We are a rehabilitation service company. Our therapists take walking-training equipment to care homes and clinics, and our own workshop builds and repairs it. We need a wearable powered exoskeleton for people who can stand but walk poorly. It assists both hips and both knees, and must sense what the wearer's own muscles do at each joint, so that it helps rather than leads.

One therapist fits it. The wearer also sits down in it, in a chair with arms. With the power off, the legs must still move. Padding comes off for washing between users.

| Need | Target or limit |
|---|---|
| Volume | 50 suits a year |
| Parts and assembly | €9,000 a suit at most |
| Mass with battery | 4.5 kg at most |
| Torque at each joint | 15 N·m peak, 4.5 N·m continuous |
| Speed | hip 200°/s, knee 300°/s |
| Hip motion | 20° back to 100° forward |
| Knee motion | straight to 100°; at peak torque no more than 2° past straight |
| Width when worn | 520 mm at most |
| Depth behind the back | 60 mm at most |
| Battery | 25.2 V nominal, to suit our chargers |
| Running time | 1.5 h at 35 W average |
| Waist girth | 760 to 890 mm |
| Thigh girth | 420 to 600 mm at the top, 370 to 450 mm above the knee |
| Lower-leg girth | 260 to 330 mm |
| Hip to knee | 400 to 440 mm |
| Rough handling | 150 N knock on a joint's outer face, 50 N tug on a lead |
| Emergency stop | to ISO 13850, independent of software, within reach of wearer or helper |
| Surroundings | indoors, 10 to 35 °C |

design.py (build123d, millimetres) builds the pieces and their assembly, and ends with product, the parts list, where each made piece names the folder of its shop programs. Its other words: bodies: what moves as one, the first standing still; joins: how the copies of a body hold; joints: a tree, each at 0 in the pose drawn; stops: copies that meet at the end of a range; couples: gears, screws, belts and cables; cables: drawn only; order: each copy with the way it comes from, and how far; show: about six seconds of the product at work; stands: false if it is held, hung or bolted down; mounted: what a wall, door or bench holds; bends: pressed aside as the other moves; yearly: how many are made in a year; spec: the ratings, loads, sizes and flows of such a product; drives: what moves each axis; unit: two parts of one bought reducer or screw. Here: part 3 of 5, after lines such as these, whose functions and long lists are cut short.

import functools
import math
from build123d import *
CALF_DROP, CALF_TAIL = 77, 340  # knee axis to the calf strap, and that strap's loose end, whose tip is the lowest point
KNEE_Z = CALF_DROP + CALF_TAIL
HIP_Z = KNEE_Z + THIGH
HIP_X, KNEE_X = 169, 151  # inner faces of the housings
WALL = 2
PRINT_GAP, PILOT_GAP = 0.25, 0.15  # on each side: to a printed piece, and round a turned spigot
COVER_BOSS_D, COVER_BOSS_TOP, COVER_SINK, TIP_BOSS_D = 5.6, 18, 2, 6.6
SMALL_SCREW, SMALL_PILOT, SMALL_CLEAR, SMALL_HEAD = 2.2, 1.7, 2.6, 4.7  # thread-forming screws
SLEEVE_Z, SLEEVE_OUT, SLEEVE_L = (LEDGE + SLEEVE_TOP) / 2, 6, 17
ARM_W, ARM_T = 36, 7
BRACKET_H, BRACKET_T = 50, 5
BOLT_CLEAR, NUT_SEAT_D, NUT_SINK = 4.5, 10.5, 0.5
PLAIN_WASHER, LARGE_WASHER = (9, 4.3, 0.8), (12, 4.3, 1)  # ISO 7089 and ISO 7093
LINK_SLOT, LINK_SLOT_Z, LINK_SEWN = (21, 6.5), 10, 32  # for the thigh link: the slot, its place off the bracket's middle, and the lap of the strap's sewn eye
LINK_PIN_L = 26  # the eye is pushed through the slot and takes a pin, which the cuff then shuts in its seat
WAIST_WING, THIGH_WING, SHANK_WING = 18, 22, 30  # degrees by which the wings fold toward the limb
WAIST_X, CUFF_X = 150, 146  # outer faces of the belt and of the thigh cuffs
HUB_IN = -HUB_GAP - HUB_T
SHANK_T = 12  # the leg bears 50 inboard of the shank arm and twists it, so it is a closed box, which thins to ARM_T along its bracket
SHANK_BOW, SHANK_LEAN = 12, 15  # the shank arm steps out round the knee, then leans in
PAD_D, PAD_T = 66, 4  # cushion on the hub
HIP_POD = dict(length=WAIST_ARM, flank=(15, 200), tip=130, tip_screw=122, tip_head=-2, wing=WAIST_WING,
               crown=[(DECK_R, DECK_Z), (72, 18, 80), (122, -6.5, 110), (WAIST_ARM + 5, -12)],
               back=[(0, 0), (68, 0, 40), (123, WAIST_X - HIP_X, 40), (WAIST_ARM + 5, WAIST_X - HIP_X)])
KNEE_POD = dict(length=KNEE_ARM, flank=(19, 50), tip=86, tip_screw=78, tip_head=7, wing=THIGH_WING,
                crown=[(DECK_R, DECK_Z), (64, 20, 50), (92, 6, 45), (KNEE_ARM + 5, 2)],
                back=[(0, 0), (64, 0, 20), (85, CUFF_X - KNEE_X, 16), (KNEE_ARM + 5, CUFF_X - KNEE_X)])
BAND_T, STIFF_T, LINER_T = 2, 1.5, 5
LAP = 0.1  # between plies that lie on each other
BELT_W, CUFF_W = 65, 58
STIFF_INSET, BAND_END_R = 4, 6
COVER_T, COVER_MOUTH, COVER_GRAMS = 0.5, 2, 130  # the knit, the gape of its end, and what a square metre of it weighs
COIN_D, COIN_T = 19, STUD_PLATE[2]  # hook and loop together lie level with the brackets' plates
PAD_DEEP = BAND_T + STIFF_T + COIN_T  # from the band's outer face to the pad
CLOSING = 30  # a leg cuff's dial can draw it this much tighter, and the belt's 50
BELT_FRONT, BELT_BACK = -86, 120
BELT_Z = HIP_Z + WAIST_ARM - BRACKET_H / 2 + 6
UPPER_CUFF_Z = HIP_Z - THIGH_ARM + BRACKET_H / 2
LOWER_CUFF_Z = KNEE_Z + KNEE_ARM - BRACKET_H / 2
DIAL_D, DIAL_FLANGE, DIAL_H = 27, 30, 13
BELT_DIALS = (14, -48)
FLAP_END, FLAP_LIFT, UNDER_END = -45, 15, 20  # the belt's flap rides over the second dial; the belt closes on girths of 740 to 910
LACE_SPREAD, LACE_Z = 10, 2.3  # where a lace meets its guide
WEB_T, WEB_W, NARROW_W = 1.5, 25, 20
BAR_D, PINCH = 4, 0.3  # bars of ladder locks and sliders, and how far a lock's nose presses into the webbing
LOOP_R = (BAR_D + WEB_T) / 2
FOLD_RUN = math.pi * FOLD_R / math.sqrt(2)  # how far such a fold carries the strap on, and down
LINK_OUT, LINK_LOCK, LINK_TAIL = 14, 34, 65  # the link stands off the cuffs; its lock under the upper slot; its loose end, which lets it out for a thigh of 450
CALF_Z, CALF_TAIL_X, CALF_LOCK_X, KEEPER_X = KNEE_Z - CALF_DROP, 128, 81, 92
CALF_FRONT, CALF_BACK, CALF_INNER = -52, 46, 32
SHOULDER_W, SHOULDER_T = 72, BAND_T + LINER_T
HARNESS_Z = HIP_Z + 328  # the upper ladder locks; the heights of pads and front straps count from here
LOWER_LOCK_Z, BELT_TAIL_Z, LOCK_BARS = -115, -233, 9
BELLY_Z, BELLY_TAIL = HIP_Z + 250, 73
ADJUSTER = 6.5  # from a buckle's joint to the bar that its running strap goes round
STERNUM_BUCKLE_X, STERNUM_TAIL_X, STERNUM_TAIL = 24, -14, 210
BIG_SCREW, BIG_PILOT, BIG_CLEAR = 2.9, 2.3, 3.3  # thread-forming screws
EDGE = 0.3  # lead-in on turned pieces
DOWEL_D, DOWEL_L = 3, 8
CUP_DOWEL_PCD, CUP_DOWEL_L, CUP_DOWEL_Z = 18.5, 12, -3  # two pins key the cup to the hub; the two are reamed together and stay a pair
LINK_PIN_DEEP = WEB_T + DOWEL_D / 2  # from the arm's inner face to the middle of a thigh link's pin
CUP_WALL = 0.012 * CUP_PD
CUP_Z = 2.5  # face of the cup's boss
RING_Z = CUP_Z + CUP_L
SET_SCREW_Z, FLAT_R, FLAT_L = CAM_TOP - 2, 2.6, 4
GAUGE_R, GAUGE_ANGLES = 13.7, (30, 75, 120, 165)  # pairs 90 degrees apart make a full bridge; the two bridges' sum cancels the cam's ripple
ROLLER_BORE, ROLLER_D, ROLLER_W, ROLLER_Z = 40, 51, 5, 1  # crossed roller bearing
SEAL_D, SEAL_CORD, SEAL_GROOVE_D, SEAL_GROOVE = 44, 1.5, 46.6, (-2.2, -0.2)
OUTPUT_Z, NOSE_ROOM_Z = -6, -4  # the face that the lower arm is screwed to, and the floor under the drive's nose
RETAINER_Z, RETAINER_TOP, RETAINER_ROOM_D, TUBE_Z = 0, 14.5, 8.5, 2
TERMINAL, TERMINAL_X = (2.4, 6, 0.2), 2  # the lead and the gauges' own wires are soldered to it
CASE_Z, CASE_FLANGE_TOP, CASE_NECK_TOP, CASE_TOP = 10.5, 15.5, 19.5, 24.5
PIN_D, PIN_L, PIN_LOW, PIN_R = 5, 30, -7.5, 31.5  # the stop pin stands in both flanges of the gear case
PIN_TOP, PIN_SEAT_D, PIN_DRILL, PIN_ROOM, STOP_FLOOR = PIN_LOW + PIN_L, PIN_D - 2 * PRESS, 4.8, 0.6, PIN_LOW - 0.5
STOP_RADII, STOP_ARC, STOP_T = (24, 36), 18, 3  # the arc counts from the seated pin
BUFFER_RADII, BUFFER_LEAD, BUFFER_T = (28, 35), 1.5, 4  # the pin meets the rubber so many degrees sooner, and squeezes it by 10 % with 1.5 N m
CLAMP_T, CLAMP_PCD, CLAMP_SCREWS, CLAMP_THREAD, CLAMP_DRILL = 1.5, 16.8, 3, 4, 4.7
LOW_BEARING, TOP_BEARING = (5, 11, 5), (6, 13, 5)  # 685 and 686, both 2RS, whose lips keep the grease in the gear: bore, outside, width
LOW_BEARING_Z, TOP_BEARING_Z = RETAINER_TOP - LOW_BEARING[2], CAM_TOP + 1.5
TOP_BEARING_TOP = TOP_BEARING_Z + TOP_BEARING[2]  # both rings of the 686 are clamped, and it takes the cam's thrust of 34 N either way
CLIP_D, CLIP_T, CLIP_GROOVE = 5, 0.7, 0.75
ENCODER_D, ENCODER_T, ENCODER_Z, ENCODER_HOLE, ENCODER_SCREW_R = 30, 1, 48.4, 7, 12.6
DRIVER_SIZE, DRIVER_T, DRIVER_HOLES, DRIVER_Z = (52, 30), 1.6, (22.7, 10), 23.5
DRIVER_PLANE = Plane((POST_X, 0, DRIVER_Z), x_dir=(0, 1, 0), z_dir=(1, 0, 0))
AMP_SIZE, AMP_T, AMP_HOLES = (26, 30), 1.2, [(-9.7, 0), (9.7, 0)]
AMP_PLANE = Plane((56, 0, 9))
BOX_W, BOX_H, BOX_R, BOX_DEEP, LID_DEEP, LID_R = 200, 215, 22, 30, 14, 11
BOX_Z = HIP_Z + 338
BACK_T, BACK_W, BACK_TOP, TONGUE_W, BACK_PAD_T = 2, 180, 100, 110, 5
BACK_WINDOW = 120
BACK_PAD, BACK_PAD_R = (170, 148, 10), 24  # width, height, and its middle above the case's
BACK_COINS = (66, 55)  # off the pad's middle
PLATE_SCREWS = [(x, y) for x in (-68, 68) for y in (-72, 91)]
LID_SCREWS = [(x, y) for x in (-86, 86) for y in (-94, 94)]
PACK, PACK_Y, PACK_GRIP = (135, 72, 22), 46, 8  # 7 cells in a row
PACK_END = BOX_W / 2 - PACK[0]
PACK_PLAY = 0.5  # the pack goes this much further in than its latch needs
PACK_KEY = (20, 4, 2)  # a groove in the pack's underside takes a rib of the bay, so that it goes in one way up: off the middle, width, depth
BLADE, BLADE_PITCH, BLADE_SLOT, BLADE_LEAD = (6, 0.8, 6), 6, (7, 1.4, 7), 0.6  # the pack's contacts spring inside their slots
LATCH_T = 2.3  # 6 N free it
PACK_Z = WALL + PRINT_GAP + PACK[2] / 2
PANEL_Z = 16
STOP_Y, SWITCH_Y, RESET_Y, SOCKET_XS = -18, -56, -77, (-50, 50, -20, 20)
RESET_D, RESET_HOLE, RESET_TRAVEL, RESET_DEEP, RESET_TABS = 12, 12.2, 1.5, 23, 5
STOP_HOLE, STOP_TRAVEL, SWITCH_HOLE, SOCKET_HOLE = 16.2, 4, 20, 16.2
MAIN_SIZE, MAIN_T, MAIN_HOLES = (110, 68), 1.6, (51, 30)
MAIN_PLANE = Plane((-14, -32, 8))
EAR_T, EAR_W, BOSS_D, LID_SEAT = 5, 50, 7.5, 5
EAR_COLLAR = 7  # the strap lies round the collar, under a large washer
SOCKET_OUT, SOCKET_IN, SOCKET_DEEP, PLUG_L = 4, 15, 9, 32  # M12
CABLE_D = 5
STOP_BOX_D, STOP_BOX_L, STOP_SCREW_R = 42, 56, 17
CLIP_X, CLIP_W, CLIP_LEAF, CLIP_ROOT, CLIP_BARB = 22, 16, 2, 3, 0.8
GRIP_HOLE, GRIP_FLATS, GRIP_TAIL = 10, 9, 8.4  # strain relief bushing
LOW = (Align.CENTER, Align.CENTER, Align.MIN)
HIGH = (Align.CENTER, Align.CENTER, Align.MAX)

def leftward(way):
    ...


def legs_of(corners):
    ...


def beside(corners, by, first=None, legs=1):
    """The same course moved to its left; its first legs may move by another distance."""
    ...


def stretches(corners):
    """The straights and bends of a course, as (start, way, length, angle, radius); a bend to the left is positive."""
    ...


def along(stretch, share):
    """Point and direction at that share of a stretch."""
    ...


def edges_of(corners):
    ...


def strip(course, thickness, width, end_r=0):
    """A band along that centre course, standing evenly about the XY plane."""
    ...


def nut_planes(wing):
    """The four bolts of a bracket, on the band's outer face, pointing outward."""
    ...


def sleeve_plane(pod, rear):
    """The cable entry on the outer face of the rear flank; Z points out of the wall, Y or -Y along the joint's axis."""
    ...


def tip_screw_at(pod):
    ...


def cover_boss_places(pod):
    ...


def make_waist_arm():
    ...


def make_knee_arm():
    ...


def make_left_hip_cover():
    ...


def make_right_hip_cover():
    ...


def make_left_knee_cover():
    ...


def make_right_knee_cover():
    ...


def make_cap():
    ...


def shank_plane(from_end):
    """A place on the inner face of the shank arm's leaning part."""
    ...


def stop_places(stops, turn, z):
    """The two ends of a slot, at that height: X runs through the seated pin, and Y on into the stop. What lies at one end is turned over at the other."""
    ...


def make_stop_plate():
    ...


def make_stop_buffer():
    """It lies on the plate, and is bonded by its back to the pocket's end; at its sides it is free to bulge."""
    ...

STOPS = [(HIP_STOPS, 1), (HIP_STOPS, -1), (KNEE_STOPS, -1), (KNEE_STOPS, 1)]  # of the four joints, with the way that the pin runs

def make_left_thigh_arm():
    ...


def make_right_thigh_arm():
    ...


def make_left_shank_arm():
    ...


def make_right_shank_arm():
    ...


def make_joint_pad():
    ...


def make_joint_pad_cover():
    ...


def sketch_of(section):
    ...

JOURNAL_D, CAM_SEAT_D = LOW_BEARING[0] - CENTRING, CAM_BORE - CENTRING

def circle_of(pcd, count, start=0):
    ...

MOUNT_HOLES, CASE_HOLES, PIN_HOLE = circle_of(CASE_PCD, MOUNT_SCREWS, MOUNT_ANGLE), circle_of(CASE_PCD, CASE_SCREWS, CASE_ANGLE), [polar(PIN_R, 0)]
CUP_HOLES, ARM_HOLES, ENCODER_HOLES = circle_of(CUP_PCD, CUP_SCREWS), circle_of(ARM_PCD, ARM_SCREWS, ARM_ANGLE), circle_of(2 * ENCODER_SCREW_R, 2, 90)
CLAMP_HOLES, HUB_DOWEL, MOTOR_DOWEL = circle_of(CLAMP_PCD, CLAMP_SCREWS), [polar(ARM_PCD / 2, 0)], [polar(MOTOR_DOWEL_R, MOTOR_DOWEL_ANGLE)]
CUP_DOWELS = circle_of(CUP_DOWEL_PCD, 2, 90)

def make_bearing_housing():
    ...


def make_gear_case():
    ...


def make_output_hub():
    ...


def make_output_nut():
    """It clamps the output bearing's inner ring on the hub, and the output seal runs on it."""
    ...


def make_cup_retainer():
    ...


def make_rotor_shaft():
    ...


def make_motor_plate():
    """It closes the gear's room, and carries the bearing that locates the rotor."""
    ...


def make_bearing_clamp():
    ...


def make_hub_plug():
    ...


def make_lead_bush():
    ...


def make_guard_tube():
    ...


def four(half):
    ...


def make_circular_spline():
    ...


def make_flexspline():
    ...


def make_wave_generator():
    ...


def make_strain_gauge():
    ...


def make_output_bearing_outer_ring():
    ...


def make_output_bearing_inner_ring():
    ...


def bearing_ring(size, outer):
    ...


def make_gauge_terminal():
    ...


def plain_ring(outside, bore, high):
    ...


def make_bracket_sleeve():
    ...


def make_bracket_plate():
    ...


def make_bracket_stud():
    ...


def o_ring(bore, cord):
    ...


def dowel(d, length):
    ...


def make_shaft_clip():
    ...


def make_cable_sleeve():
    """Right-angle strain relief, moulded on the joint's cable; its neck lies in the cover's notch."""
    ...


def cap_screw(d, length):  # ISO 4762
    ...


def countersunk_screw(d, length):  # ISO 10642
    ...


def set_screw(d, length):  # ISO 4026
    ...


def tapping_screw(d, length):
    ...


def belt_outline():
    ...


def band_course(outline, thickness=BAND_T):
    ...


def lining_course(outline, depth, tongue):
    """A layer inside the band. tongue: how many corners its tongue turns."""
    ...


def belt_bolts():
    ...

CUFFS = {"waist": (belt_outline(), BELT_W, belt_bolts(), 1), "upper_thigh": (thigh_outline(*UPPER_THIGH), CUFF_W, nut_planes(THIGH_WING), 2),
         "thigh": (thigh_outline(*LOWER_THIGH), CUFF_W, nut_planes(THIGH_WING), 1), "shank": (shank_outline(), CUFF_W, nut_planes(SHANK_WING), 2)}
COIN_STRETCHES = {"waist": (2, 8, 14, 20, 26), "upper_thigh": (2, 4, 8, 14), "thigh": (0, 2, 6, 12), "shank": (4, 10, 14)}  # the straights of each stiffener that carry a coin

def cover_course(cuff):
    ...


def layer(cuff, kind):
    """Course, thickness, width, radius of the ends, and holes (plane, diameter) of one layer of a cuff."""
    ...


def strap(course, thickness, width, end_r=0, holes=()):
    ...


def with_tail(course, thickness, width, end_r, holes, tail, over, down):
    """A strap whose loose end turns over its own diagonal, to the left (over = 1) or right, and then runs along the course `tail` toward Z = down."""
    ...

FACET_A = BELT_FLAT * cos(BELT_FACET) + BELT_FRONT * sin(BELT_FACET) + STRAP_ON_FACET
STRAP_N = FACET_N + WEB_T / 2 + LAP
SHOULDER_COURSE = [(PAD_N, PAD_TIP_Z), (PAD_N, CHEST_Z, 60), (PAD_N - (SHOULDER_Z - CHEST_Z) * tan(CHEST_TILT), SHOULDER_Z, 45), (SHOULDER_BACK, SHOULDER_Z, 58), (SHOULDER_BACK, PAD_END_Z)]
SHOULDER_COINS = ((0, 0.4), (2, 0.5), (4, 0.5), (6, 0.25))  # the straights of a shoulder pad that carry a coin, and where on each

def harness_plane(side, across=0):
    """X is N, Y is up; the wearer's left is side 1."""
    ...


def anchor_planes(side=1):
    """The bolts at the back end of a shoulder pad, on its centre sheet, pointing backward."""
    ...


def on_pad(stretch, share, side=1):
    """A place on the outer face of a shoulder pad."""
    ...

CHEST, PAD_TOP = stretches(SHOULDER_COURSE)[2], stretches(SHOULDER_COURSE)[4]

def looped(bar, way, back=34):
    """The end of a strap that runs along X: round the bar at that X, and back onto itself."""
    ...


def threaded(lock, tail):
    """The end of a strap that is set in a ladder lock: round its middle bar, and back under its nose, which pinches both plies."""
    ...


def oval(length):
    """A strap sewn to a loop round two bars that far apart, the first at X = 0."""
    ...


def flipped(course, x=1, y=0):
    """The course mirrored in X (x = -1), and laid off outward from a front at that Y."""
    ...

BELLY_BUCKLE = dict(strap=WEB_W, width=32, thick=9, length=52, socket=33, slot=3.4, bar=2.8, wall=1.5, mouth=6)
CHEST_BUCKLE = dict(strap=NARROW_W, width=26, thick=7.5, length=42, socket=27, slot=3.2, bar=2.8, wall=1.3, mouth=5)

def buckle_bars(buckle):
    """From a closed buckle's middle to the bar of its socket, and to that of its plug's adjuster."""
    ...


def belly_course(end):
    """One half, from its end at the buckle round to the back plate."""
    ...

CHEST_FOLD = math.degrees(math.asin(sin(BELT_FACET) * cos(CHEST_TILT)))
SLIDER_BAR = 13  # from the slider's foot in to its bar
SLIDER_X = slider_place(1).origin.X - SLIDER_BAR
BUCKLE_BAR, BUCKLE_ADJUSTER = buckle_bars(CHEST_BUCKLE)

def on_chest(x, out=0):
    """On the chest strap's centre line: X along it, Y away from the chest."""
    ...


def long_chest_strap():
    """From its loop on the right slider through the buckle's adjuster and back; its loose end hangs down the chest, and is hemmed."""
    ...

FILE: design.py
CALF_OUT = KNEE_X + HUB_IN + SHANK_BOW + SHANK_T + WEB_T
CALF_SCREW = Plane((CALF_OUT, 0, 0), x_dir=(0, 0, 1), z_dir=(1, 0, 0))


def calf_strap(down):
    """From its loop on the ladder lock over the arm and round the calf, through the lock, and back over itself; its loose end hangs behind."""
    front = CALF_FRONT + WEB_T / 2
    round_calf = beside([(CALF_LOCK_X, CALF_FRONT), (126, CALF_FRONT, 30), (CALF_OUT, -ARM_W / 2 - 4, 8), (CALF_OUT, ARM_W / 2 + 4, 8), (CALF_OUT - 8, CALF_BACK, 12),
                         (CALF_INNER, CALF_BACK, 44), (CALF_INNER, CALF_FRONT, 38), (CALF_LOCK_X, CALF_FRONT)], WEB_T / 2)
    back_again = beside([(CALF_TAIL_X - FOLD_RUN - WEB_W / 2, round_calf[-3][1]), *round_calf[-3:]], -WEB_T - LAP)[-2::-1]
    course = [*flipped(reversed(looped(CALF_LOCK_X + LOCK_BARS, -1, 24)), 1, front), *round_calf[1:-1], *flipped(threaded(CALF_LOCK_X, 0)[:-1], 1, front), *back_again]
    return course, WEB_T, WEB_W, 0, [(CALF_SCREW, BIG_CLEAR)], [(WEB_W / 2, 0), (50, 0, 150), (185, -10, 200), (CALF_TAIL - FOLD_RUN, -2)], 1, down


def link_end(slot, way):
    """X runs down from the upper slot, Y outward. A thigh link's strap begins under itself, and goes through the arm, round the pin and out again."""
    eye, foot, lap = (DOWEL_D + WEB_T) / 2, WEB_T / 2 - LINK_OUT, -WEB_T - LAP
    return [(slot + way * LINK_SEWN, lap), (slot + way * eye, lap, 2.5), (slot + way * eye, foot, eye), (slot - way * eye, foot, eye), (slot - way * eye, 0, 6)]


TIE_OUTLINE = [(-4, 0), (11, 0, 5), (11, 17, 8), (-11, 17, 8), (-11, 0, 5), (3, 0)]  # hook-and-loop tie round the cables
TIE_W = 15
LINK_SPAN = UPPER_CUFF_Z - LOWER_CUFF_Z - 2 * LINK_SLOT_Z
RING_WIRE, RING_OUT = 3.5, 30

STRAPS = {
    "pad_tab": ([(48, 0), *looped(LOCK_BARS, -1, 24)], WEB_T, WEB_W),
    "front_strap": ([*reversed(looped(LOWER_LOCK_Z + LOCK_BARS, -1, 30)), *threaded(0, 67)], WEB_T, WEB_W),
    "belt_tab": ([(BELT_Z - BELT_W / 2 - HARNESS_Z, 0), *threaded(LOWER_LOCK_Z, LOWER_LOCK_Z - BELT_TAIL_Z)], WEB_T, WEB_W),
    "left_belly_strap": (belly_course(threaded(-buckle_bars(BELLY_BUCKLE)[1], BELLY_TAIL)), WEB_T, WEB_W),
    "right_belly_strap": (belly_course(looped(-buckle_bars(BELLY_BUCKLE)[0], 1, 26)), WEB_T, WEB_W),
    "short_chest_strap": (oval(SLIDER_X - STERNUM_BUCKLE_X - BUCKLE_BAR), WEB_T, NARROW_W),
    "long_chest_strap": long_chest_strap(),
    "left_calf_strap": calf_strap(-1),
    "right_calf_strap": calf_strap(1),
    "thigh_link": ([*link_end(0, 1), *threaded(LINK_LOCK, LINK_TAIL)], WEB_T, NARROW_W),
    "link_tab": ([*link_end(LINK_SPAN, -1), *looped(LINK_LOCK + LOCK_BARS, -1, 30)], WEB_T, NARROW_W),
    "cable_loop": (band_course(TIE_OUTLINE, WEB_T), WEB_T, TIE_W),
    "ring_tab": ([(-14, 0), (-5, 0, 2.5), (-2.5, RING_WIRE + 0.1, 2.5), (2.5, RING_WIRE + 0.1, 2.5), (5, 0, 2.5), (11, 0)], 1, 10),
    **{f"{cuff}_{kind}": layer(cuff, kind) for cuff in CUFFS for kind in ("band", "stiffener", "pad")},
}


def make_pad_tab():
    return strap(*STRAPS["pad_tab"])


def make_front_strap():
    return strap(*STRAPS["front_strap"])


def make_belt_tab():
    return strap(*STRAPS["belt_tab"])


def make_left_belly_strap():
    return strap(*STRAPS["left_belly_strap"])


def make_right_belly_strap():
    return strap(*STRAPS["right_belly_strap"])


def make_short_chest_strap():
    return strap(*STRAPS["short_chest_strap"])


def make_long_chest_strap():
    return with_tail(*STRAPS["long_chest_strap"])


def make_left_calf_strap():
    return with_tail(*STRAPS["left_calf_strap"])


def make_right_calf_strap():
    return with_tail(*STRAPS["right_calf_strap"])


def make_thigh_link():
    return strap(*STRAPS["thigh_link"])


def make_link_tab():
    return strap(*STRAPS["link_tab"])


def make_cable_loop():
    return strap(*STRAPS["cable_loop"])


def make_ring_tab():
    return strap(*STRAPS["ring_tab"])


def make_waist_band():
    return strap(*STRAPS["waist_band"])


def make_waist_stiffener():
    return strap(*STRAPS["waist_stiffener"])


def make_waist_pad():
    return strap(*STRAPS["waist_pad"])


def make_upper_thigh_band():
    return strap(*STRAPS["upper_thigh_band"])


def make_upper_thigh_stiffener():
    return strap(*STRAPS["upper_thigh_stiffener"])


def make_upper_thigh_pad():
    return strap(*STRAPS["upper_thigh_pad"])


def make_thigh_band():
    return strap(*STRAPS["thigh_band"])


def make_thigh_stiffener():
    return strap(*STRAPS["thigh_stiffener"])


def make_thigh_pad():
    return strap(*STRAPS["thigh_pad"])


def make_shank_band():
    return strap(*STRAPS["shank_band"])


def make_shank_stiffener():
    return strap(*STRAPS["shank_stiffener"])


def make_shank_pad():
    return strap(*STRAPS["shank_pad"])


def pad_cover(cuff):
    course, width = cover_course(cuff), CUFFS[cuff][1]
    with BuildPart() as tube:
        add(strip(course, LINER_T, width, BAND_END_R))
        add(strap(*STRAPS[f"{cuff}_pad"]), mode=Mode.SUBTRACT)
        with Locations(on_course(stretches(course)[-1], 1)):  # its mouth lies behind the tongue
            Box(4 * COVER_T, width / 2, COVER_MOUTH, mode=Mode.SUBTRACT)
    return tube.part


def make_coin():
    with BuildPart() as coin:  # its hook half is fast on the suit and its loop half on the pad; the two are drawn closed, as one
        Cylinder(COIN_D / 2, COIN_T, align=LOW)
    return coin.part


# Bought fittings of the belt, the cuffs and the harness

def make_dial_base():
    with BuildPart() as base:
        Cylinder(DIAL_FLANGE / 2, 1.5, align=LOW)  # sewing flange
        Cylinder(DIAL_D / 2 - 1.5, 6, align=LOW)  # spool housing
        Cylinder(4, 9, align=LOW)
    return base.part


def make_dial_knob():
    with BuildPart() as knob:
        with Locations((0, 0, 6)):
            Cylinder(DIAL_D / 2, DIAL_H - 6, align=LOW)
        fillet(knob.edges().group_by(Axis.Z)[-1], 2)
        with PolarLocations(DIAL_D / 2 + 0.9, 16):  # grip
            Cylinder(1.6, 2 * DIAL_H, mode=Mode.SUBTRACT)
        with Locations((0, 0, DIAL_H)):
            Cone(7.5, 9, 1, align=HIGH, mode=Mode.SUBTRACT)
            Cylinder(4.5, 1.5, align=HIGH)
        Cylinder(4.05, 9.1, align=LOW, mode=Mode.SUBTRACT)
    return knob.part


def make_lace_guide():
    """An open hook: the slack lace lifts off it, and the cuff opens right out."""
    with BuildPart() as guide:
        with BuildSketch():
            RectangleRounded(10, 26, 3)
        extrude(amount=1)
        with BuildSketch():
            SlotOverall(2 * LACE_SPREAD, 4, rotation=90)
        extrude(amount=3.5)
        with BuildSketch(Plane.XY.offset(3.5)):
            SlotOverall(2 * LACE_SPREAD + 3, 7, rotation=90)
        extrude(amount=1)
    return guide.part


def barred(width, bars):
    """A moulded frame for webbing of that width, with round bars at these X and Z."""
    with BuildPart() as frame:
        with BuildSketch(Plane.XZ.offset(width / 2 + 0.5)):
            SlotCenterPoint(((bars[0][0] + bars[-1][0]) / 2, 0), (bars[-1][0], 0), BAR_D + 3)
            with Locations(bars[0]):
                Circle(BAR_D / 2 + 1.5)
        rail = extrude(amount=3)
        mirror(rail, Plane.XZ)
        with Locations(*[(x, 0, z) for x, z in bars]):
            Cylinder(BAR_D / 2, width + 2, rotation=(90, 0, 0))
    return frame.part


LOCK = [(-LOCK_BARS, WEB_T + LAP - PINCH), (0, 0), (LOCK_BARS, 0)]  # the nose that pinches, the bar of the running strap, and that of the sewn one


def make_ladder_lock():
    return barred(WEB_W, LOCK)


def make_link_lock():
    return barred(NARROW_W, LOCK)


def make_strap_keeper():
    with BuildPart() as keeper:
        with BuildSketch(Plane.YZ):
            RectangleRounded(WEB_W + 7, 2 * WEB_T + LAP + 6, 3)
            Rectangle(WEB_W + 1, 2 * WEB_T + LAP, mode=Mode.SUBTRACT)
        extrude(amount=6, both=True)
    return keeper.part


def make_chest_slider():
    with BuildPart() as slider:
        add(Pos(-SLIDER_BAR / 2, 0, BAR_D / 2) * barred(NARROW_W, [(-SLIDER_BAR / 2, 0), (SLIDER_BAR / 2, 0)]))
        with Locations(Rot(0, CHEST_FOLD, 0)):
            Box(10, NARROW_W + 7, 2.5, align=(Align.MIN, Align.CENTER, Align.MIN))  # foot, sewn to the pad's edge
            with Locations((-4.5, 0, 0)):
                Box(30, 60, 10, align=(Align.MIN, Align.CENTER, Align.MAX), mode=Mode.SUBTRACT)
    return slider.part


def make_shoulder_ring():
    with BuildPart() as ring:
        Torus((RING_OUT - RING_WIRE) / 2, RING_WIRE / 2)
    return ring.part


def buckle_socket(strap, width, thick, length, socket, slot, bar, wall, mouth):
    """Closed, the buckle lies evenly about the origin, with the plug toward +X."""
    deep, joint = socket - 1.6 * bar - slot, socket - length / 2
    with BuildPart() as half:
        with BuildSketch():
            with Locations((joint - socket / 2, 0)):
                RectangleRounded(socket, width, 0.1 * width)
            with GridLocations(0, 1.24 * width, 1, 2):  # bays where fingers reach the prongs
                with Locations((joint - mouth - 0.45 * (deep - mouth), 0)):
                    Ellipse(0.42 * (deep - mouth), 0.27 * width, mode=Mode.SUBTRACT)
        extrude(amount=thick / 2, both=True)
        with BuildSketch(Plane.XZ):  # thinner toward the strap
            side = [(joint, thick / 2), (joint - 0.7 * deep, thick / 2), (bar - length / 2, 0.36 * BAR_D), (-length / 2, 0.36 * BAR_D)]
            Polygon(*side, *[(x, -z) for x, z in reversed(side)], align=None)
        extrude(amount=width, both=True, mode=Mode.INTERSECT)
        with Locations((joint - deep / 2, 0, 0)):
            Box(deep, 0.84 * width, thick - 2 * wall, mode=Mode.SUBTRACT)
        with Locations((joint - mouth - 0.43 * (deep - mouth), 0, 0)):
            Box(0.86 * (deep - mouth), width + 1, thick - 2 * wall, mode=Mode.SUBTRACT)
        with Locations((bar + slot / 2 - length / 2, 0, 0)):
            Box(slot, strap + 1, thick, mode=Mode.SUBTRACT)
    return half.part

def buckle_plug(strap, width, thick, length, socket, slot, bar, wall, mouth):
    tip, joint, arm, stem = socket - 1.6 * bar - slot - 1, socket - length / 2, 0.42 * width - 0.2, 0.09 * width
    prong = [(1, arm - stem), (1, arm), (-mouth - 0.2, arm), (-mouth - 0.2, width / 2), (-(mouth + tip) / 2, 0.46 * width), (-tip, 0.24 * width), (-tip, 0.17 * width), (-(mouth + tip) / 2, arm - stem)]
    with BuildPart() as half:
        with BuildSketch(Plane.XY.shift_origin((joint, 0, 0))):
            Polygon(*prong, align=None)
            mirror(about=Plane.XZ)
            with Locations((1 - tip * 0.42, 0)):
                Rectangle(tip * 0.84, 0.12 * width)  # the guide between the prongs
        extrude(amount=thick / 2 - wall - 0.2, both=True)
        with Locations((joint + 0.1, 0, 0)):
            Box(ADJUSTER, strap + 7, thick, align=(Align.MIN, Align.CENTER, Align.CENTER))
        with Locations((joint + ADJUSTER, 0, 0)):
            Box(2 * (LOOP_R + WEB_T - 0.25), strap + 1, thick, mode=Mode.SUBTRACT)
        add(Pos(joint + ADJUSTER, 0, 0) * Rot(0, 0, 180) * barred(strap, LOCK[:2]))
    return half.part


def make_belly_buckle_socket():
    return buckle_socket(**BELLY_BUCKLE)


def make_belly_buckle_plug():
    return buckle_plug(**BELLY_BUCKLE)


def make_chest_buckle_socket():
    return buckle_socket(**CHEST_BUCKLE)


def make_chest_buckle_plug():
    return buckle_plug(**CHEST_BUCKLE)


def make_dome_nut():
    with BuildPart() as nut:
        with BuildSketch():
            RegularPolygon(3.5, 6, major_radius=False)
        extrude(amount=3.2)
        Cylinder(3.3, 8, align=LOW)
        fillet(nut.edges().group_by(Axis.Z)[-1], 3.1)
        Cylinder(2, 5.5, align=LOW, mode=Mode.SUBTRACT)
    return nut.part


# Main unit

BOX = Location(Plane((0, BELT_BACK + BACK_T, BOX_Z), x_dir=(-1, 0, 0), z_dir=(0, 1, 0)))
STOP_PLANE, SWITCH_PLANE, RESET_PLANE = (Plane((BOX_W / 2, y, PANEL_Z), x_dir=(0, 1, 0), z_dir=(1, 0, 0)) for y in (STOP_Y, SWITCH_Y, RESET_Y))
SOCKET_PLANES = [Plane((x, -BOX_H / 2, PANEL_Z), x_dir=(1, 0, 0), z_dir=(0, -1, 0)) for x in SOCKET_XS]
DOCK_SCREWS = [(PACK_END - PACK_PLAY - 5, PACK_Y + k * 15) for k in (-1, 1)]
DOCK_Z = PACK_Z - 4
ANCHORS = [Location(harness_plane(side)) * Location(p.offset(SHOULDER_T / 2)) for side in (1, -1) for p in anchor_planes(side)]


def make_case_base():
    with BuildPart() as base:
        with BuildSketch():
            RectangleRounded(BOX_W, BOX_H, BOX_R)
        extrude(amount=BOX_DEEP)
        for one, other in (ANCHORS[:2], ANCHORS[2:]):  # ears for the shoulder pads
            ear = Plane(BOX.inverse() * Pos((other.position - one.position) / 2) * one)
            with BuildSketch(ear):
                with Locations((-10, 0)):
                    RectangleRounded(48, EAR_W, 8)
            extrude(amount=EAR_T)
        with Locations(*[BOX.inverse() * anchor for anchor in ANCHORS]):
            Cylinder(EAR_COLLAR / 2, BAND_T, align=HIGH)
            Cylinder(BOLT_CLEAR / 2, 2 * EAR_T, mode=Mode.SUBTRACT)
        with BuildSketch(Plane.XY.offset(WALL)):
            RectangleRounded(BOX_W - 2 * WALL, BOX_H - 2 * WALL, BOX_R - WALL)
        extrude(amount=BOX_DEEP, mode=Mode.SUBTRACT)
        with Locations((0, 0, BOX_DEEP)):
            Box(BOX_W, BOX_H, 20, align=LOW, mode=Mode.SUBTRACT)
        with Locations((PACK_END, PACK_Y, 0)):  # the battery's rails, with lips over its edges
            Box(PACK[0] - 14, PACK[1] + 2 * (PRINT_GAP + WALL), PACK_Z + PACK[2] / 2 + PRINT_GAP + WALL, align=(Align.MIN, Align.CENTER, Align.MIN))
        with Locations((PACK_END, PACK_Y, PACK_Z)):
            Box(PACK[0] + 1, PACK[1] + 2 * PRINT_GAP, PACK[2] + 2 * PRINT_GAP, align=(Align.MIN, Align.CENTER, Align.CENTER), mode=Mode.SUBTRACT)
            Box(PACK[0] - 14, PACK[1] - 10, BOX_DEEP, align=(Align.MIN, Align.CENTER, Align.MIN), mode=Mode.SUBTRACT)
        with Locations((PACK_END + 2, PACK_Y + PACK_KEY[0], 0)):  # the rib reaches the bay's mouth
            Box(PACK[0] - 2, PACK_KEY[1] - 4 * PRINT_GAP, WALL + PACK_KEY[2], align=(Align.MIN, Align.CENTER, Align.MIN))
        for places, top in ((LID_SCREWS, BOX_DEEP), (DOCK_SCREWS, DOCK_Z), ([tuple(MAIN_PLANE.origin + p)[:2] for p in four(MAIN_HOLES)], MAIN_PLANE.origin.Z)):
            with Locations(*[(x, y, top) for x, y in places]):
                Cylinder(BOSS_D / 2, top, align=HIGH)
                Cylinder(BIG_PILOT / 2, min(top - 1, 10), align=HIGH, mode=Mode.SUBTRACT)
        for x, y in LID_SCREWS:  # ribs from the lid's posts into the corners
            with Locations(Location((x, y, 0), (0, 0, math.degrees(math.atan2(math.copysign(1, y), math.copysign(1, x)))))):
                with Locations((BOSS_D / 2 - 0.5, 0, 0)):
                    Box(6.5, WALL, BOX_DEEP - 4, align=(Align.MIN, Align.CENTER, Align.MIN))
        with Locations(*PLATE_SCREWS):
            Cylinder(BOSS_D / 2, 9, align=LOW)
            Cylinder(BIG_PILOT / 2, 9, align=LOW, mode=Mode.SUBTRACT)
        for planes, hole in (([SWITCH_PLANE], SWITCH_HOLE), ([RESET_PLANE], RESET_HOLE), ([*SOCKET_PLANES, STOP_PLANE], SOCKET_HOLE)):
            with Locations(*planes):
                Cylinder(hole / 2, 3 * WALL, mode=Mode.SUBTRACT)
    return base.part


def make_case_lid():
    with BuildPart() as lid:
        for inset, mode in ((0, Mode.ADD), (WALL, Mode.SUBTRACT)):
            with BuildPart(mode=mode) as dome:
                with BuildSketch():
                    RectangleRounded(BOX_W - 2 * inset, BOX_H - 2 * inset, BOX_R - inset)
                extrude(amount=LID_DEEP - inset)
                fillet(dome.edges().group_by(Axis.Z)[-1], LID_R - inset)
        for top, inset in ((2, WALL / 2), (-2, WALL + PRINT_GAP)):  # lip that locates it in the base
            with BuildSketch():
                RectangleRounded(BOX_W - 2 * inset, BOX_H - 2 * inset, BOX_R - inset)
                RectangleRounded(BOX_W - 4 * WALL, BOX_H - 4 * WALL, BOX_R - 2 * WALL, mode=Mode.SUBTRACT)
            extrude(amount=top)
        with Locations(*LID_SCREWS):
            Cylinder(BOSS_D / 2 + 0.8, LID_DEEP - 1.5, align=LOW)
            Cylinder(BIG_CLEAR / 2, LID_DEEP, align=LOW, mode=Mode.SUBTRACT)
        with Locations(*[(x, y, LID_SEAT) for x, y in LID_SCREWS]):
            Cylinder(3.1, LID_DEEP, align=LOW, mode=Mode.SUBTRACT)
        with Locations((0, MAIN_PLANE.origin.Y - 20, LID_DEEP)):  # vents
            with GridLocations(0, 7, 1, 5):
                Box(70, 2, 3 * WALL, mode=Mode.SUBTRACT)
    return lid.part


def back_plate_outline():
    foot, waist = BELT_Z - BELT_W / 2 + 4 - BOX_Z, -BOX_H / 2 + 4
    half = [(TONGUE_W / 2, foot, 12), (TONGUE_W / 2, waist - 28, 20), (BACK_W / 2, waist, 20), (BACK_W / 2, BACK_TOP, 14)]
    return [(0, foot), *half, *[(-x, y, r) for x, y, r in reversed(half)], (0, foot)]


def make_back_plate():
    with BuildPart() as plate:
        extrude(Face(Wire(edges_of(back_plate_outline()))), BACK_T, dir=(0, 0, 1))
        with Locations(*PLATE_SCREWS):
            Hole(BIG_CLEAR / 2)
        with Locations((0, BACK_PAD[2])):  # a window under the pad saves weight
            Hole(BACK_WINDOW / 2)
    return plate.part


def make_back_pad():
    with BuildPart() as pad:
        with BuildSketch():
            RectangleRounded(BACK_PAD[0] - 2 * COVER_T, BACK_PAD[1] - 2 * COVER_T, BACK_PAD_R - COVER_T)
        extrude(amount=BACK_PAD_T - 2 * COVER_T)
    return pad.part


def make_back_pad_cover():
    with BuildPart() as tube:
        with BuildSketch():
            RectangleRounded(*BACK_PAD[:2], BACK_PAD_R)
        extrude(amount=BACK_PAD_T)
        add(Pos(0, 0, COVER_T) * make_back_pad(), mode=Mode.SUBTRACT)
        with Locations((BACK_PAD[0] / 2, 0, BACK_PAD_T / 2)):
            Box(4 * COVER_T, BACK_PAD[1] / 2, COVER_MOUTH, mode=Mode.SUBTRACT)
    return tube.part


def make_battery():
    """Its inner end lies on x = 0; the latch on its lower edge catches behind the case's wall."""
    edge, wall = -PACK[1] / 2, PACK[0] - WALL
    with BuildPart() as pack:
        Box(PACK[0] + PACK_GRIP, PACK[1], PACK[2], align=(Align.MIN, Align.CENTER, Align.CENTER))
        fillet(pack.edges().filter_by(Axis.X), 3)
        chamfer(pack.faces().sort_by(Axis.X)[0].edges(), 1)
        with Locations((wall - 26, edge, 0)):
            Box(40, 5, 14, align=(Align.MIN, Align.MIN, Align.CENTER), mode=Mode.SUBTRACT)
        with BuildSketch():
            Polygon((wall - 27, edge), (wall - 5, edge), (wall - 0.6, edge - 1.3), (wall, edge - 1.3), (wall, edge), (wall + 10, edge), (wall + 10, edge + LATCH_T), (wall - 27, edge + LATCH_T), align=None)
        extrude(amount=6, both=True)
        with Locations((PACK[0] + PACK_GRIP / 2, 0, 0)):  # grooves to grip
            with Locations((0, 0, -PACK[2] / 2), (0, 0, PACK[2] / 2)):
                Box(4, 40, 3, mode=Mode.SUBTRACT)
        with Locations((0, PACK_KEY[0], -PACK[2] / 2)):
            Box(PACK[0] + 1, *PACK_KEY[1:], align=(Align.MIN, Align.CENTER, Align.MIN), mode=Mode.SUBTRACT)
        with GridLocations(0, BLADE_PITCH, 1, 3):  # slots for the dock's blades
            Box(*BLADE_SLOT, align=(Align.MIN, Align.CENTER, Align.CENTER), mode=Mode.SUBTRACT)
        chamfer([e for e in pack.edges(Select.LAST) if abs(e.center().X) < 1e-6], BLADE_LEAD)
    return pack.part


def make_battery_dock():
    with BuildPart() as dock:
        Box(10, 20, 8, align=(Align.MAX, Align.CENTER, Align.CENTER))
        with Locations((0, 0, -4)):
            Box(10, 38, 2, align=(Align.MAX, Align.CENTER, Align.MIN))
        with Locations((-5, 0, 0)):
            with GridLocations(0, 30, 1, 2):
                Hole(BIG_CLEAR / 2)
        with GridLocations(0, BLADE_PITCH, 1, 3):  # plus, thermistor, minus
            Box(*BLADE, align=(Align.MIN, Align.CENTER, Align.CENTER))
        chamfer(dock.edges().group_by(Axis.X)[-1], EDGE)
    return dock.part


STOP_SCREWS = circle_of(2 * STOP_SCREW_R, 2, 90)


def make_stop_box():
    catch = -CLIP_ROOT - WEB_W - PRINT_GAP
    inner, outer = CLIP_X + WEB_T, CLIP_X + WEB_T + CLIP_LEAF
    with BuildPart() as box:
        Cylinder(STOP_BOX_D / 2, STOP_BOX_L, align=HIGH)
        fillet(box.edges().group_by(Axis.Z)[-1], 2)
        with BuildSketch(Plane.XZ):  # the clip; its barb catches under the strap, and is sloped both ways
            Polygon((STOP_BOX_D / 2 - 3, 0), (outer, 0), (outer, catch - 5), (inner, catch - 5), (inner - CLIP_BARB, catch - 1), (inner - CLIP_BARB, catch - 0.5), (inner, catch), (inner, -CLIP_ROOT),
                    (CLIP_X, -CLIP_ROOT), (CLIP_X, catch - 5), (STOP_BOX_D / 2 - 3, catch - 12), align=None)
        extrude(amount=CLIP_W / 2, both=True)
        with Locations((0, 0, -WALL)):
            Cylinder(STOP_BOX_D / 2 - WALL, STOP_BOX_L, align=HIGH, mode=Mode.SUBTRACT)
        Cylinder(STOP_HOLE / 2, 3 * WALL, mode=Mode.SUBTRACT)
        with Locations(*[p - (0, 0, STOP_BOX_L) for p in STOP_SCREWS]):
            Cylinder(COVER_BOSS_D / 2, 10, align=LOW)
            Cylinder(SMALL_PILOT / 2, 10, align=LOW, mode=Mode.SUBTRACT)
    return box.part


def make_stop_box_lid():
    with BuildPart() as lid:
        Cylinder(STOP_BOX_D / 2, WALL, align=HIGH)
        with BuildSketch():  # lip that locates it, clear of the screws' bosses
            Circle(STOP_BOX_D / 2 - WALL - PRINT_GAP)
            Circle(STOP_BOX_D / 2 - 2 * WALL, mode=Mode.SUBTRACT)
            Rectangle(COVER_BOSS_D + 2 * PRINT_GAP, STOP_BOX_D, mode=Mode.SUBTRACT)
        extrude(amount=WALL)
        with BuildSketch():
            Circle(GRIP_HOLE / 2)
            Rectangle(GRIP_HOLE, GRIP_FLATS, mode=Mode.INTERSECT)
        extrude(amount=-WALL, mode=Mode.SUBTRACT)
        with Locations(*STOP_SCREWS):
            Hole(SMALL_CLEAR / 2)
    return lid.part


def make_cord_grip():
    with BuildPart() as grip:  # its two halves are drawn as one, and the ridges that grip are left off
        revolve(sketch_of([(CABLE_D, -GRIP_TAIL), (GRIP_HOLE - 1.8, -GRIP_TAIL), (GRIP_HOLE + 1, -WALL - 0.1), (GRIP_HOLE - 0.2, -WALL - 0.1), (GRIP_HOLE - 0.2, 0), (CABLE_D, 0)]), Axis.Z)
        Box(2 * GRIP_HOLE, GRIP_FLATS - 0.2, 2 * GRIP_TAIL, mode=Mode.INTERSECT)
        revolve(sketch_of([(CABLE_D, 0), (13, 0), (13, 5.6, 0.8), (CABLE_D, 5.6)]), Axis.Z)
    return grip.part


def make_stop_button_body():
    with BuildPart() as body:
        Cylinder(10, 5, align=LOW)
        fillet(body.edges().group_by(Axis.Z)[-1], 1.2)
        Cylinder(8, 9.5, align=HIGH)
        with Locations((0, 0, 5)):
            Cylinder(6.7, 2 * STOP_TRAVEL + 2, mode=Mode.SUBTRACT)
    return body.part


def make_stop_button_head():
    with BuildPart() as head:
        with Locations((0, 0, 13)):
            Cylinder(15, 14, align=LOW)
        fillet(head.edges().group_by(Axis.Z)[-1], 7)
        fillet(head.edges().group_by(Axis.Z)[0], 1.5)
        with Locations((0, 0, STOP_TRAVEL)):
            Cylinder(6.6, 12, align=LOW)
    return head.part


def make_stop_button_contacts():
    with BuildPart() as contacts:
        with Locations((0, 0, -9.5)):
            Box(20, 20, 6, align=HIGH)
            with GridLocations(8.8, 0, 2, 1):
                Box(8.5, 17.8, 18.5, align=HIGH)
            with GridLocations(8.8, 13.3, 2, 2):
                Box(2.8, 0.5, 24.5, align=HIGH)
    return contacts.part


def panel_nut(d, across):
    with BuildPart() as nut:
        with BuildSketch():
            RegularPolygon(across / 2, 6, major_radius=False)
            Circle(d / 2, mode=Mode.SUBTRACT)
        extrude(amount=3)
    return nut.part


def make_reset_button_body():
    with BuildPart() as body:
        Cylinder(7, 1.5, align=LOW)
        chamfer(body.edges().sort_by(Axis.Z)[-1], 0.8)
        Cylinder(RESET_D / 2, 12, align=HIGH)
        Cylinder(RESET_D / 2 - 1, RESET_DEEP - 5, align=HIGH)
        with GridLocations(RESET_TABS, 0, 2, 1):
            Box(0.5, 2.2, RESET_DEEP, align=HIGH)
        with Locations((0, 0, -1.1 - RESET_TRAVEL)):
            Cylinder(4.6, 9, align=LOW, mode=Mode.SUBTRACT)
    return body.part


def make_reset_button_head():
    with BuildPart() as head:
        with Locations((0, 0, -1)):
            Cylinder(4.5, 2.8, align=LOW)
        fillet(head.edges().sort_by(Axis.Z)[-1], 0.25)
    return head.part


def make_power_switch_body():
    r = SWITCH_HOLE / 2 - 0.15
    with BuildPart() as body:
        Cylinder(11.5, 2, align=LOW)
        fillet(body.edges().group_by(Axis.Z)[-1], 1)
        Cylinder(r, 14, align=HIGH)
        with BuildSketch(Plane.XZ):  # sprung wings
            Polygon((r - 1, -WALL), (r + 0.8, -WALL), (r + 0.8, -WALL - 0.8), (r - 0.2, -13), (r - 1, -13), align=None)
            mirror(about=Plane.YZ)
        extrude(amount=2.5, both=True)
        Sphere(8.5, mode=Mode.SUBTRACT)
        with Locations((0, 0, -13.5)):
            with GridLocations(0, 7, 1, 2):
                Box(4.8, 0.8, 8.5, align=HIGH)
    return body.part


def make_power_switch_rocker():
    with BuildPart() as rocker:
        with Locations(Rot(10, 0, 0)):
            Sphere(8.3)
            with Locations((0, 0, -4)):
                Box(20, 20, 8, align=HIGH, mode=Mode.SUBTRACT)
            for side, align in ((1, Align.MIN), (-1, Align.MAX)):
                with Locations(Location((0, 0, 1.8), (side * 10, 0, 0))):
                    Box(25, 25, 16, align=(Align.CENTER, align, Align.MIN), mode=Mode.SUBTRACT)
    return rocker.part


def make_cable_socket():
    with BuildPart() as socket:
        Cylinder(20 / 2, SOCKET_OUT, align=LOW)
        Cylinder(16 / 2, SOCKET_IN, align=HIGH)
        with Locations((0, 0, SOCKET_OUT)):
            Cylinder(12 / 2, SOCKET_DEEP, align=HIGH, mode=Mode.SUBTRACT)
    return socket.part


def make_cable_plug():
    with BuildPart() as plug:
        revolve(sketch_of([(0, 1 - SOCKET_DEEP), (12, 1 - SOCKET_DEEP, 0.5), (12, 0), (15, 0, 0.5), (15, 10, 0.5), (13, 10), (13, 20), (7.5, PLUG_L), (0, PLUG_L)]), Axis.Z)
        with Locations((0, 0, 5)):
            with PolarLocations(7.5, 18):  # grip of the locking ring
                Box(0.8, 1, 8, mode=Mode.SUBTRACT)
    return plug.part


# Places. The joints are numbered: 1 left hip, 2 right hip, 3 left knee, 4 right knee.

SIDES = (1, -1)
JOINTS = [Location(Plane((side * x, 0, z), x_dir=(0, 0, 1), z_dir=(side, 0, 0))) for x, z in ((HIP_X, HIP_Z), (KNEE_X, KNEE_Z)) for side in SIDES]
PODS = [HIP_POD, HIP_POD, KNEE_POD, KNEE_POD]
REARS = [-1, 1, -1, 1]
TURNED_OVER = {1: Location(), -1: Rot(0, 180, 0)}  # a left cuff or strap, turned over, is the right one
BELT = Pos(0, 0, BELT_Z)
THIGH_CUFFS = [Pos(side * CUFF_X, 0, z) * TURNED_OVER[side] for z in (UPPER_CUFF_Z, LOWER_CUFF_Z) for side in SIDES]
SHANK_SEAT = shank_plane(BRACKET_H / 2).origin
SHANK_CUFFS = [Pos(side * (KNEE_X + SHANK_SEAT.Z), 0, KNEE_Z + SHANK_SEAT.X) * Rot(0, side * SHANK_LEAN, 0) * TURNED_OVER[side] for side in SIDES]
CALVES = [Pos(0, 0, CALF_Z) * TURNED_OVER[side] for side in SIDES]
BRACKET_BOLTS = [BELT * Location(p) for p in belt_bolts()] + [c * Location(p) for c in THIGH_CUFFS for p in nut_planes(THIGH_WING)] + [c * Location(p) for c in SHANK_CUFFS for p in nut_planes(SHANK_WING)]


def on_course(stretch, share, out=0):
    """On the outer face of an outline: X along it, Z outward."""
    point, way = along(stretch, share)
    return Location(Plane(point - leftward(way) * out, x_dir=way, z_dir=-leftward(way)))


def before_flap(outline, distance, out=0):
    """On the band, that far ahead of the flap's end."""
    points, ways = legs_of(outline)
    distance += (points[-1] - points[0]).dot(ways[-1])
    for stretch in reversed(stretches(outline)):
        if distance <= stretch[2]:
            return on_course(stretch, 1 - distance / stretch[2], out)
        distance -= stretch[2]


def on_flap(outline, distance, out=BAND_T + LAP):
    """On the flap, that far from its end."""
    flap = stretches(outline)[0]
    return on_course(flap, distance / flap[2], out)


LEG_KINDS = [kind for kind in ("upper_thigh", "thigh", "shank") for _ in SIDES]
LEG_OUTLINES = [CUFFS[kind][0] for kind in LEG_KINDS]
DIALS = [BELT * on_flap(belt_outline(), BELT_DIALS[0] - FLAP_END), BELT * Location(Plane((BELT_DIALS[1], BELT_FRONT, 0), x_dir=(-1, 0, 0), z_dir=(0, -1, 0))),
         *[cuff * on_flap(outline, DIAL_FLANGE / 2 + 1) for cuff, outline in zip(THIGH_CUFFS + SHANK_CUFFS, LEG_OUTLINES)]]


def hanging(side, n=STRAP_N):
    """For a strap of the front harness: X up, Y away from the body."""
    p = harness_plane(side, FACET_A)
    return Location(Plane(p.origin + p.x_dir * n, x_dir=(0, 0, 1), z_dir=Vector(0, 0, 1).cross(p.x_dir)))


FLAT_ON_STRAP = Rot(-90, 0, 0)  # lays a buckle's plane along a strap's
LOCKS = [hanging(side) * Pos(z, LOOP_R, 0) * FLAT_ON_STRAP for z in (0, LOWER_LOCK_Z) for side in SIDES]
BELLY_BUCKLE_AT = Pos(0, BELT_FRONT + WEB_T / 2 - LOOP_R, BELLY_Z) * Rot(90, 0, 0)
CHEST_BUCKLE_AT = Location(on_chest(STERNUM_BUCKLE_X)) * FLAT_ON_STRAP * Rot(0, 0, 180)
LINKS = [Location(Plane((side * (CUFF_X + LINK_OUT), 0, UPPER_CUFF_Z - LINK_SLOT_Z), x_dir=(0, 0, -1), z_dir=(0, -side, 0))) for side in SIDES]
LINK_PINS = [link * Pos(x, LINK_PIN_DEEP - LINK_OUT, -LINK_PIN_L / 2) for link in LINKS for x in (0, LINK_SPAN)]
LINK_LOCKS = [link * Pos(LINK_LOCK, LOOP_R, 0) * FLAT_ON_STRAP for link in LINKS]
CALF_LOCKS = [calf * Pos(CALF_LOCK_X, CALF_FRONT + WEB_T / 2 - LOOP_R, 0) * Rot(90, 0, 0) for calf in CALVES]
RINGS = [on_pad(PAD_TOP, 0.5, side) for side in SIDES]
RING_TABS = [ring * Pos((RING_OUT - RING_WIRE) / 2 - 0.4, 0, 0.5) * Rot(90, 0, 0) for ring in RINGS]
KEEPERS = [calf * Pos(KEEPER_X, CALF_BACK + LAP / 2, 0) * Rot(90, 0, 0) for calf in CALVES]
GUIDE_OFF = 17  # the outer dial's lace passes the inner dial on both sides; the inner dial's runs under the flap
GUIDES = [*[BELT * before_flap(belt_outline(), 56.5) * Pos(0, k * GUIDE_OFF, 0) for k in (-1, 1)], BELT * on_flap(belt_outline(), 75, LAP) * Rot(0, 180, 0),
          *[cuff * before_flap(outline, CLOSING + 5) for cuff, outline in zip(THIGH_CUFFS + SHANK_CUFFS, LEG_OUTLINES)]]
BELT_TIE = on_course(stretches(belt_outline())[10], 0.4, WEB_T + LAP) * Rot(90, 90, 0)
THIGH_TIE = on_course(stretches(LEG_OUTLINES[0])[7], 0.4, WEB_T + LAP) * Rot(90, 0, 0)
TIES = [BELT * TURNED_OVER[side] * BELT_TIE for side in SIDES] + [cuff * THIGH_TIE for cuff in THIGH_CUFFS[:2]]
FLIP = Rot(180, 0, 0)  # a screw that points up its frame's Z
SLEEVES = [Pos(0, 0, SLEEVE_Z) * Location(sleeve_plane(pod, rear)) for pod, rear in zip(PODS, REARS)]
ENCODER, DRIVER, AMPLIFIER = Pos(0, 0, ENCODER_Z + ENCODER_T), Location(DRIVER_PLANE.offset(DRIVER_T)), Location(AMP_PLANE.offset(AMP_T))  # the boards' upper faces
MAIN = BOX * Location(MAIN_PLANE.offset(MAIN_T))
PACK_AT = BOX * Pos(PACK_END, PACK_Y, PACK_Z)
STOP_SOCKET, SWITCH_AT, SOCKETS = BOX * Location(STOP_PLANE), BOX * Location(SWITCH_PLANE), [BOX * Location(p) for p in SOCKET_PLANES]
STOP_AT = Pos(0, 0, BELLY_Z) * on_course(stretches(belt_outline())[16], 0.3, CLIP_X) * Location(Plane((0, WEB_W / 2 + CLIP_ROOT, 0), x_dir=(0, 0, -1), z_dir=(0, 1, 0)))
STOP_FOOT = STOP_AT * Pos(0, 0, -STOP_BOX_L - WALL) * FLIP
RESET_AT = BOX * Location(RESET_PLANE)
BACK_PAD_AT = BOX * Pos(0, BACK_PAD[2], -BACK_T - COIN_T - BACK_PAD_T)


def coin_places(cuff, frame):
    """On the inner face of a stiffener, with Z toward the wearer."""
    outline, _, _, tongue = CUFFS[cuff]
    straights = stretches(lining_course(outline, BAND_T + STIFF_T, tongue))
    return [frame * on_course(straights[k], 0.5) * FLIP for k in COIN_STRETCHES[cuff]]


# the coins of each pad: the belt's, the six cuffs', the four joints', the back's and the two shoulders'
COINS = [coin_places("waist", BELT), *map(coin_places, LEG_KINDS, THIGH_CUFFS + SHANK_CUFFS), *[[joint * Pos(0, 0, HUB_IN) * FLIP] for joint in JOINTS],
         [BOX * Pos(x, BACK_PAD[2] + y, -BACK_T) * FLIP for x, y in four(BACK_COINS)],
         *[[on_pad(stretches(SHOULDER_COURSE)[k], share, side) * Pos(0, 0, -BAND_T) * FLIP for k, share in SHOULDER_COINS] for side in SIDES]]


def port(face, place):
    x, y, turn = place
    return face * Pos(x, y, 0) * Rot(0, 0, turn)


def up(z):
    return Pos(0, 0, z)


def screws_at(holes, z, turn=Location()):
    return [Pos(hole) * up(z) * turn for hole in holes]


def copies(piece, places):
    return [place * piece for place in places]


def in_joints(piece, *places):
    """Copies at these places of every joint's frame."""
    return copies(piece, [joint * place for joint in JOINTS for place in places or [Location()]])


if __name__ == "__main__":
    assembly = Compound(children=[
        BELT * make_waist_stiffener(),  # Waist stiffener-1
        BELT * make_waist_band(),  # Waist band-1
        BELT * make_waist_pad(),  # Waist pad-1
        BELT * pad_cover("waist"),  # Waist pad cover-1
        *copies(make_upper_thigh_stiffener(), THIGH_CUFFS[:2]),  # Upper thigh stiffener
        *copies(make_upper_thigh_band(), THIGH_CUFFS[:2]),  # Upper thigh band
        *copies(make_upper_thigh_pad(), THIGH_CUFFS[:2]),  # Upper thigh pad
        *copies(pad_cover("upper_thigh"), THIGH_CUFFS[:2]),  # Upper thigh pad cover
        *copies(make_thigh_stiffener(), THIGH_CUFFS[2:]),  # Thigh stiffener
        *copies(make_thigh_band(), THIGH_CUFFS[2:]),  # Thigh band
        *copies(make_thigh_pad(), THIGH_CUFFS[2:]),  # Thigh pad
        *copies(pad_cover("thigh"), THIGH_CUFFS[2:]),  # Thigh pad cover
        *copies(make_shank_stiffener(), SHANK_CUFFS),  # Shank stiffener
        *copies(make_shank_band(), SHANK_CUFFS),  # Shank band
        *copies(make_shank_pad(), SHANK_CUFFS),  # Shank pad
        *copies(pad_cover("shank"), SHANK_CUFFS),  # Shank pad cover
        *copies(make_coin(), sum(COINS, [])),  # Hook and loop coin
        *copies(make_thigh_link(), LINKS),  # Thigh link
        *copies(make_link_tab(), LINKS),  # Link tab
        *copies(make_link_lock(), LINK_LOCKS),  # Link lock
        *copies(dowel(DOWEL_D, LINK_PIN_L), LINK_PINS),  # Link pin
        CALVES[0] * make_left_calf_strap(),  # Left calf strap-1
        CALVES[1] * make_right_calf_strap(),  # Right calf strap-1
        *copies(make_strap_keeper(), KEEPERS),  # Strap keeper
        *copies(tapping_screw(BIG_SCREW, 8), [calf * Location(CALF_SCREW) for calf in CALVES]),  # Calf strap screw
        *copies(make_dial_base(), DIALS),  # Dial base
        *copies(make_dial_knob(), DIALS),  # Dial knob
        *copies(make_lace_guide(), GUIDES),  # Lace guide
        *copies(make_cable_loop(), TIES),  # Cable loop
        *copies(make_bracket_sleeve(), [bolt * up(-BAND_T - STIFF_T) for bolt in BRACKET_BOLTS]),  # Bracket sleeve
        *copies(make_bracket_plate(), [Pos((other.position - one.position) / 2) * one * up(-PAD_DEEP) for one, other in zip(BRACKET_BOLTS[::2], BRACKET_BOLTS[1::2])]),  # Bracket plate
        *copies(make_bracket_stud(), [bolt * up(-PAD_DEEP) for bolt in BRACKET_BOLTS]),  # Bracket stud
        *copies(plain_ring(*PLAIN_WASHER), [bolt * up(BRACKET_T - NUT_SINK) for bolt in BRACKET_BOLTS]),  # Nut washer
        *copies(make_dome_nut(), [bolt * up(BRACKET_T - NUT_SINK + PLAIN_WASHER[2]) for bolt in BRACKET_BOLTS]),  # Bracket nut

        *copies(make_waist_arm(), JOINTS[:2]),  # Waist arm
        *copies(make_knee_arm(), JOINTS[2:]),  # Knee arm
        JOINTS[0] * make_left_thigh_arm(),  # Left thigh arm-1
        JOINTS[1] * make_right_thigh_arm(),  # Right thigh arm-1
        JOINTS[2] * make_left_shank_arm(),  # Left shank arm-1
        JOINTS[3] * make_right_shank_arm(),  # Right shank arm-1
        JOINTS[0] * make_left_hip_cover(),  # Left hip cover-1
        JOINTS[1] * make_right_hip_cover(),  # Right hip cover-1
        JOINTS[2] * make_left_knee_cover(),  # Left knee cover-1
        JOINTS[3] * make_right_knee_cover(),  # Right knee cover-1
        *in_joints(make_cap()),  # Cap
        *in_joints(make_joint_pad(), up(HUB_IN - COIN_T - PAD_T + COVER_T)),  # Joint pad
        *in_joints(make_joint_pad_cover(), up(HUB_IN - COIN_T - PAD_T)),  # Joint pad cover
        *copies(tapping_screw(SMALL_SCREW, 13), [joint * place for joint, pod in zip(JOINTS, PODS) for place in screws_at(cover_boss_places(pod), COVER_SINK, FLIP)]),  # Cover screw
        *copies(tapping_screw(SMALL_SCREW, 6.5), [joint * tip_screw_at(HIP_POD) for joint in JOINTS[:2]]),  # Tip screw
        *copies(tapping_screw(SMALL_SCREW, 13), [joint * tip_screw_at(KNEE_POD) for joint in JOINTS[2:]]),  # Knee tip screw
        *copies(make_stop_plate(), [joint * end for joint, stop in zip(JOINTS, STOPS) for end in stop_places(*stop, STOP_FLOOR + STOP_T / 2)]),  # Stop plate
        *copies(make_stop_buffer(), [joint * end for joint, stop in zip(JOINTS, STOPS) for end in stop_places(*stop, STOP_FLOOR + STOP_T + BUFFER_T / 2)]),  # Stop buffer
        *copies(make_cable_sleeve(), [joint * sleeve for joint, sleeve in zip(JOINTS, SLEEVES)]),  # Cable sleeve

        *in_joints(make_bearing_housing()),  # Bearing housing
        *in_joints(o_ring(SEAL_D, SEAL_CORD), up(sum(SEAL_GROOVE) / 2)),  # Output seal
        *in_joints(make_output_bearing_outer_ring(), up(ROLLER_Z)),  # Output bearing outer ring
        *in_joints(make_output_bearing_inner_ring(), up(ROLLER_Z)),  # Output bearing inner ring
        *in_joints(make_output_hub()),  # Output hub

        *in_joints(dowel(DOWEL_D, DOWEL_L), *screws_at(HUB_DOWEL, OUTPUT_Z - 3)),  # Hub dowel
        *in_joints(dowel(DOWEL_D, CUP_DOWEL_L), *screws_at(CUP_DOWELS, CUP_DOWEL_Z)),  # Cup dowel
        *in_joints(make_output_nut()),  # Output nut
        *in_joints(make_hub_plug(), up(OUTPUT_Z)),  # Hub plug
        *in_joints(make_flexspline(), up(RING_Z)),  # Flexspline
        *in_joints(make_strain_gauge(), *[Rot(0, 0, angle) * Pos(GAUGE_R, 0, CUP_Z + CUP_WALL / 2) for angle in GAUGE_ANGLES]),  # Strain gauge pair
        *in_joints(make_cup_retainer()),  # Cup retainer
        *in_joints(make_guard_tube(), up(TUBE_Z)),  # Guard tube
        *in_joints(make_lead_bush(), up(RETAINER_Z)),  # Lead bush
        *in_joints(make_gauge_terminal(), Rot(0, 0, GAUGE_ANGLES[0]) * Pos(TERMINAL_X, 0, RETAINER_Z)),  # Gauge terminal
        *in_joints(bearing_ring(LOW_BEARING, True), up(LOW_BEARING_Z)),  # Cam bearing outer ring
        *in_joints(bearing_ring(LOW_BEARING, False), up(LOW_BEARING_Z)),  # Cam bearing inner ring
        *in_joints(cap_screw(3, 16), *screws_at(CUP_HOLES, OUTPUT_Z, FLIP)),  # Cup screw
        *in_joints(make_gear_case()),  # Gear case
        *in_joints(cap_screw(3, 8), *screws_at(CASE_HOLES, ARM_T, FLIP)),  # Case screw
        *in_joints(dowel(PIN_D, PIN_L), *screws_at(PIN_HOLE, PIN_LOW)),  # Stop pin
        *in_joints(dowel(DOWEL_D, DOWEL_L), *screws_at(MOTOR_DOWEL, CASE_NECK_TOP)),  # Motor dowel
        *in_joints(make_circular_spline(), up(RING_Z)),  # Circular spline
        *in_joints(make_wave_generator(), up(RING_Z)),  # Wave generator
        *in_joints(make_rotor_shaft()),  # Rotor shaft
        *in_joints(make_shaft_clip(), up(RING_Z - CLIP_T)),  # Shaft clip
        *in_joints(set_screw(3, 4), Pos(FLAT_R + 4, 0, SET_SCREW_Z) * Rot(0, 90, 0), Pos(0, -CAM_SEAT_D / 2 - 4, SET_SCREW_Z) * Rot(90, 0, 0)),  # Set screw
        *in_joints(make_motor_plate()),  # Motor plate
        *in_joints(make_bearing_clamp(), up(TOP_BEARING_TOP)),  # Bearing clamp
        *in_joints(countersunk_screw(2, 5), *screws_at(CLAMP_HOLES, TOP_BEARING_TOP + CLAMP_T)),  # Clamp screw
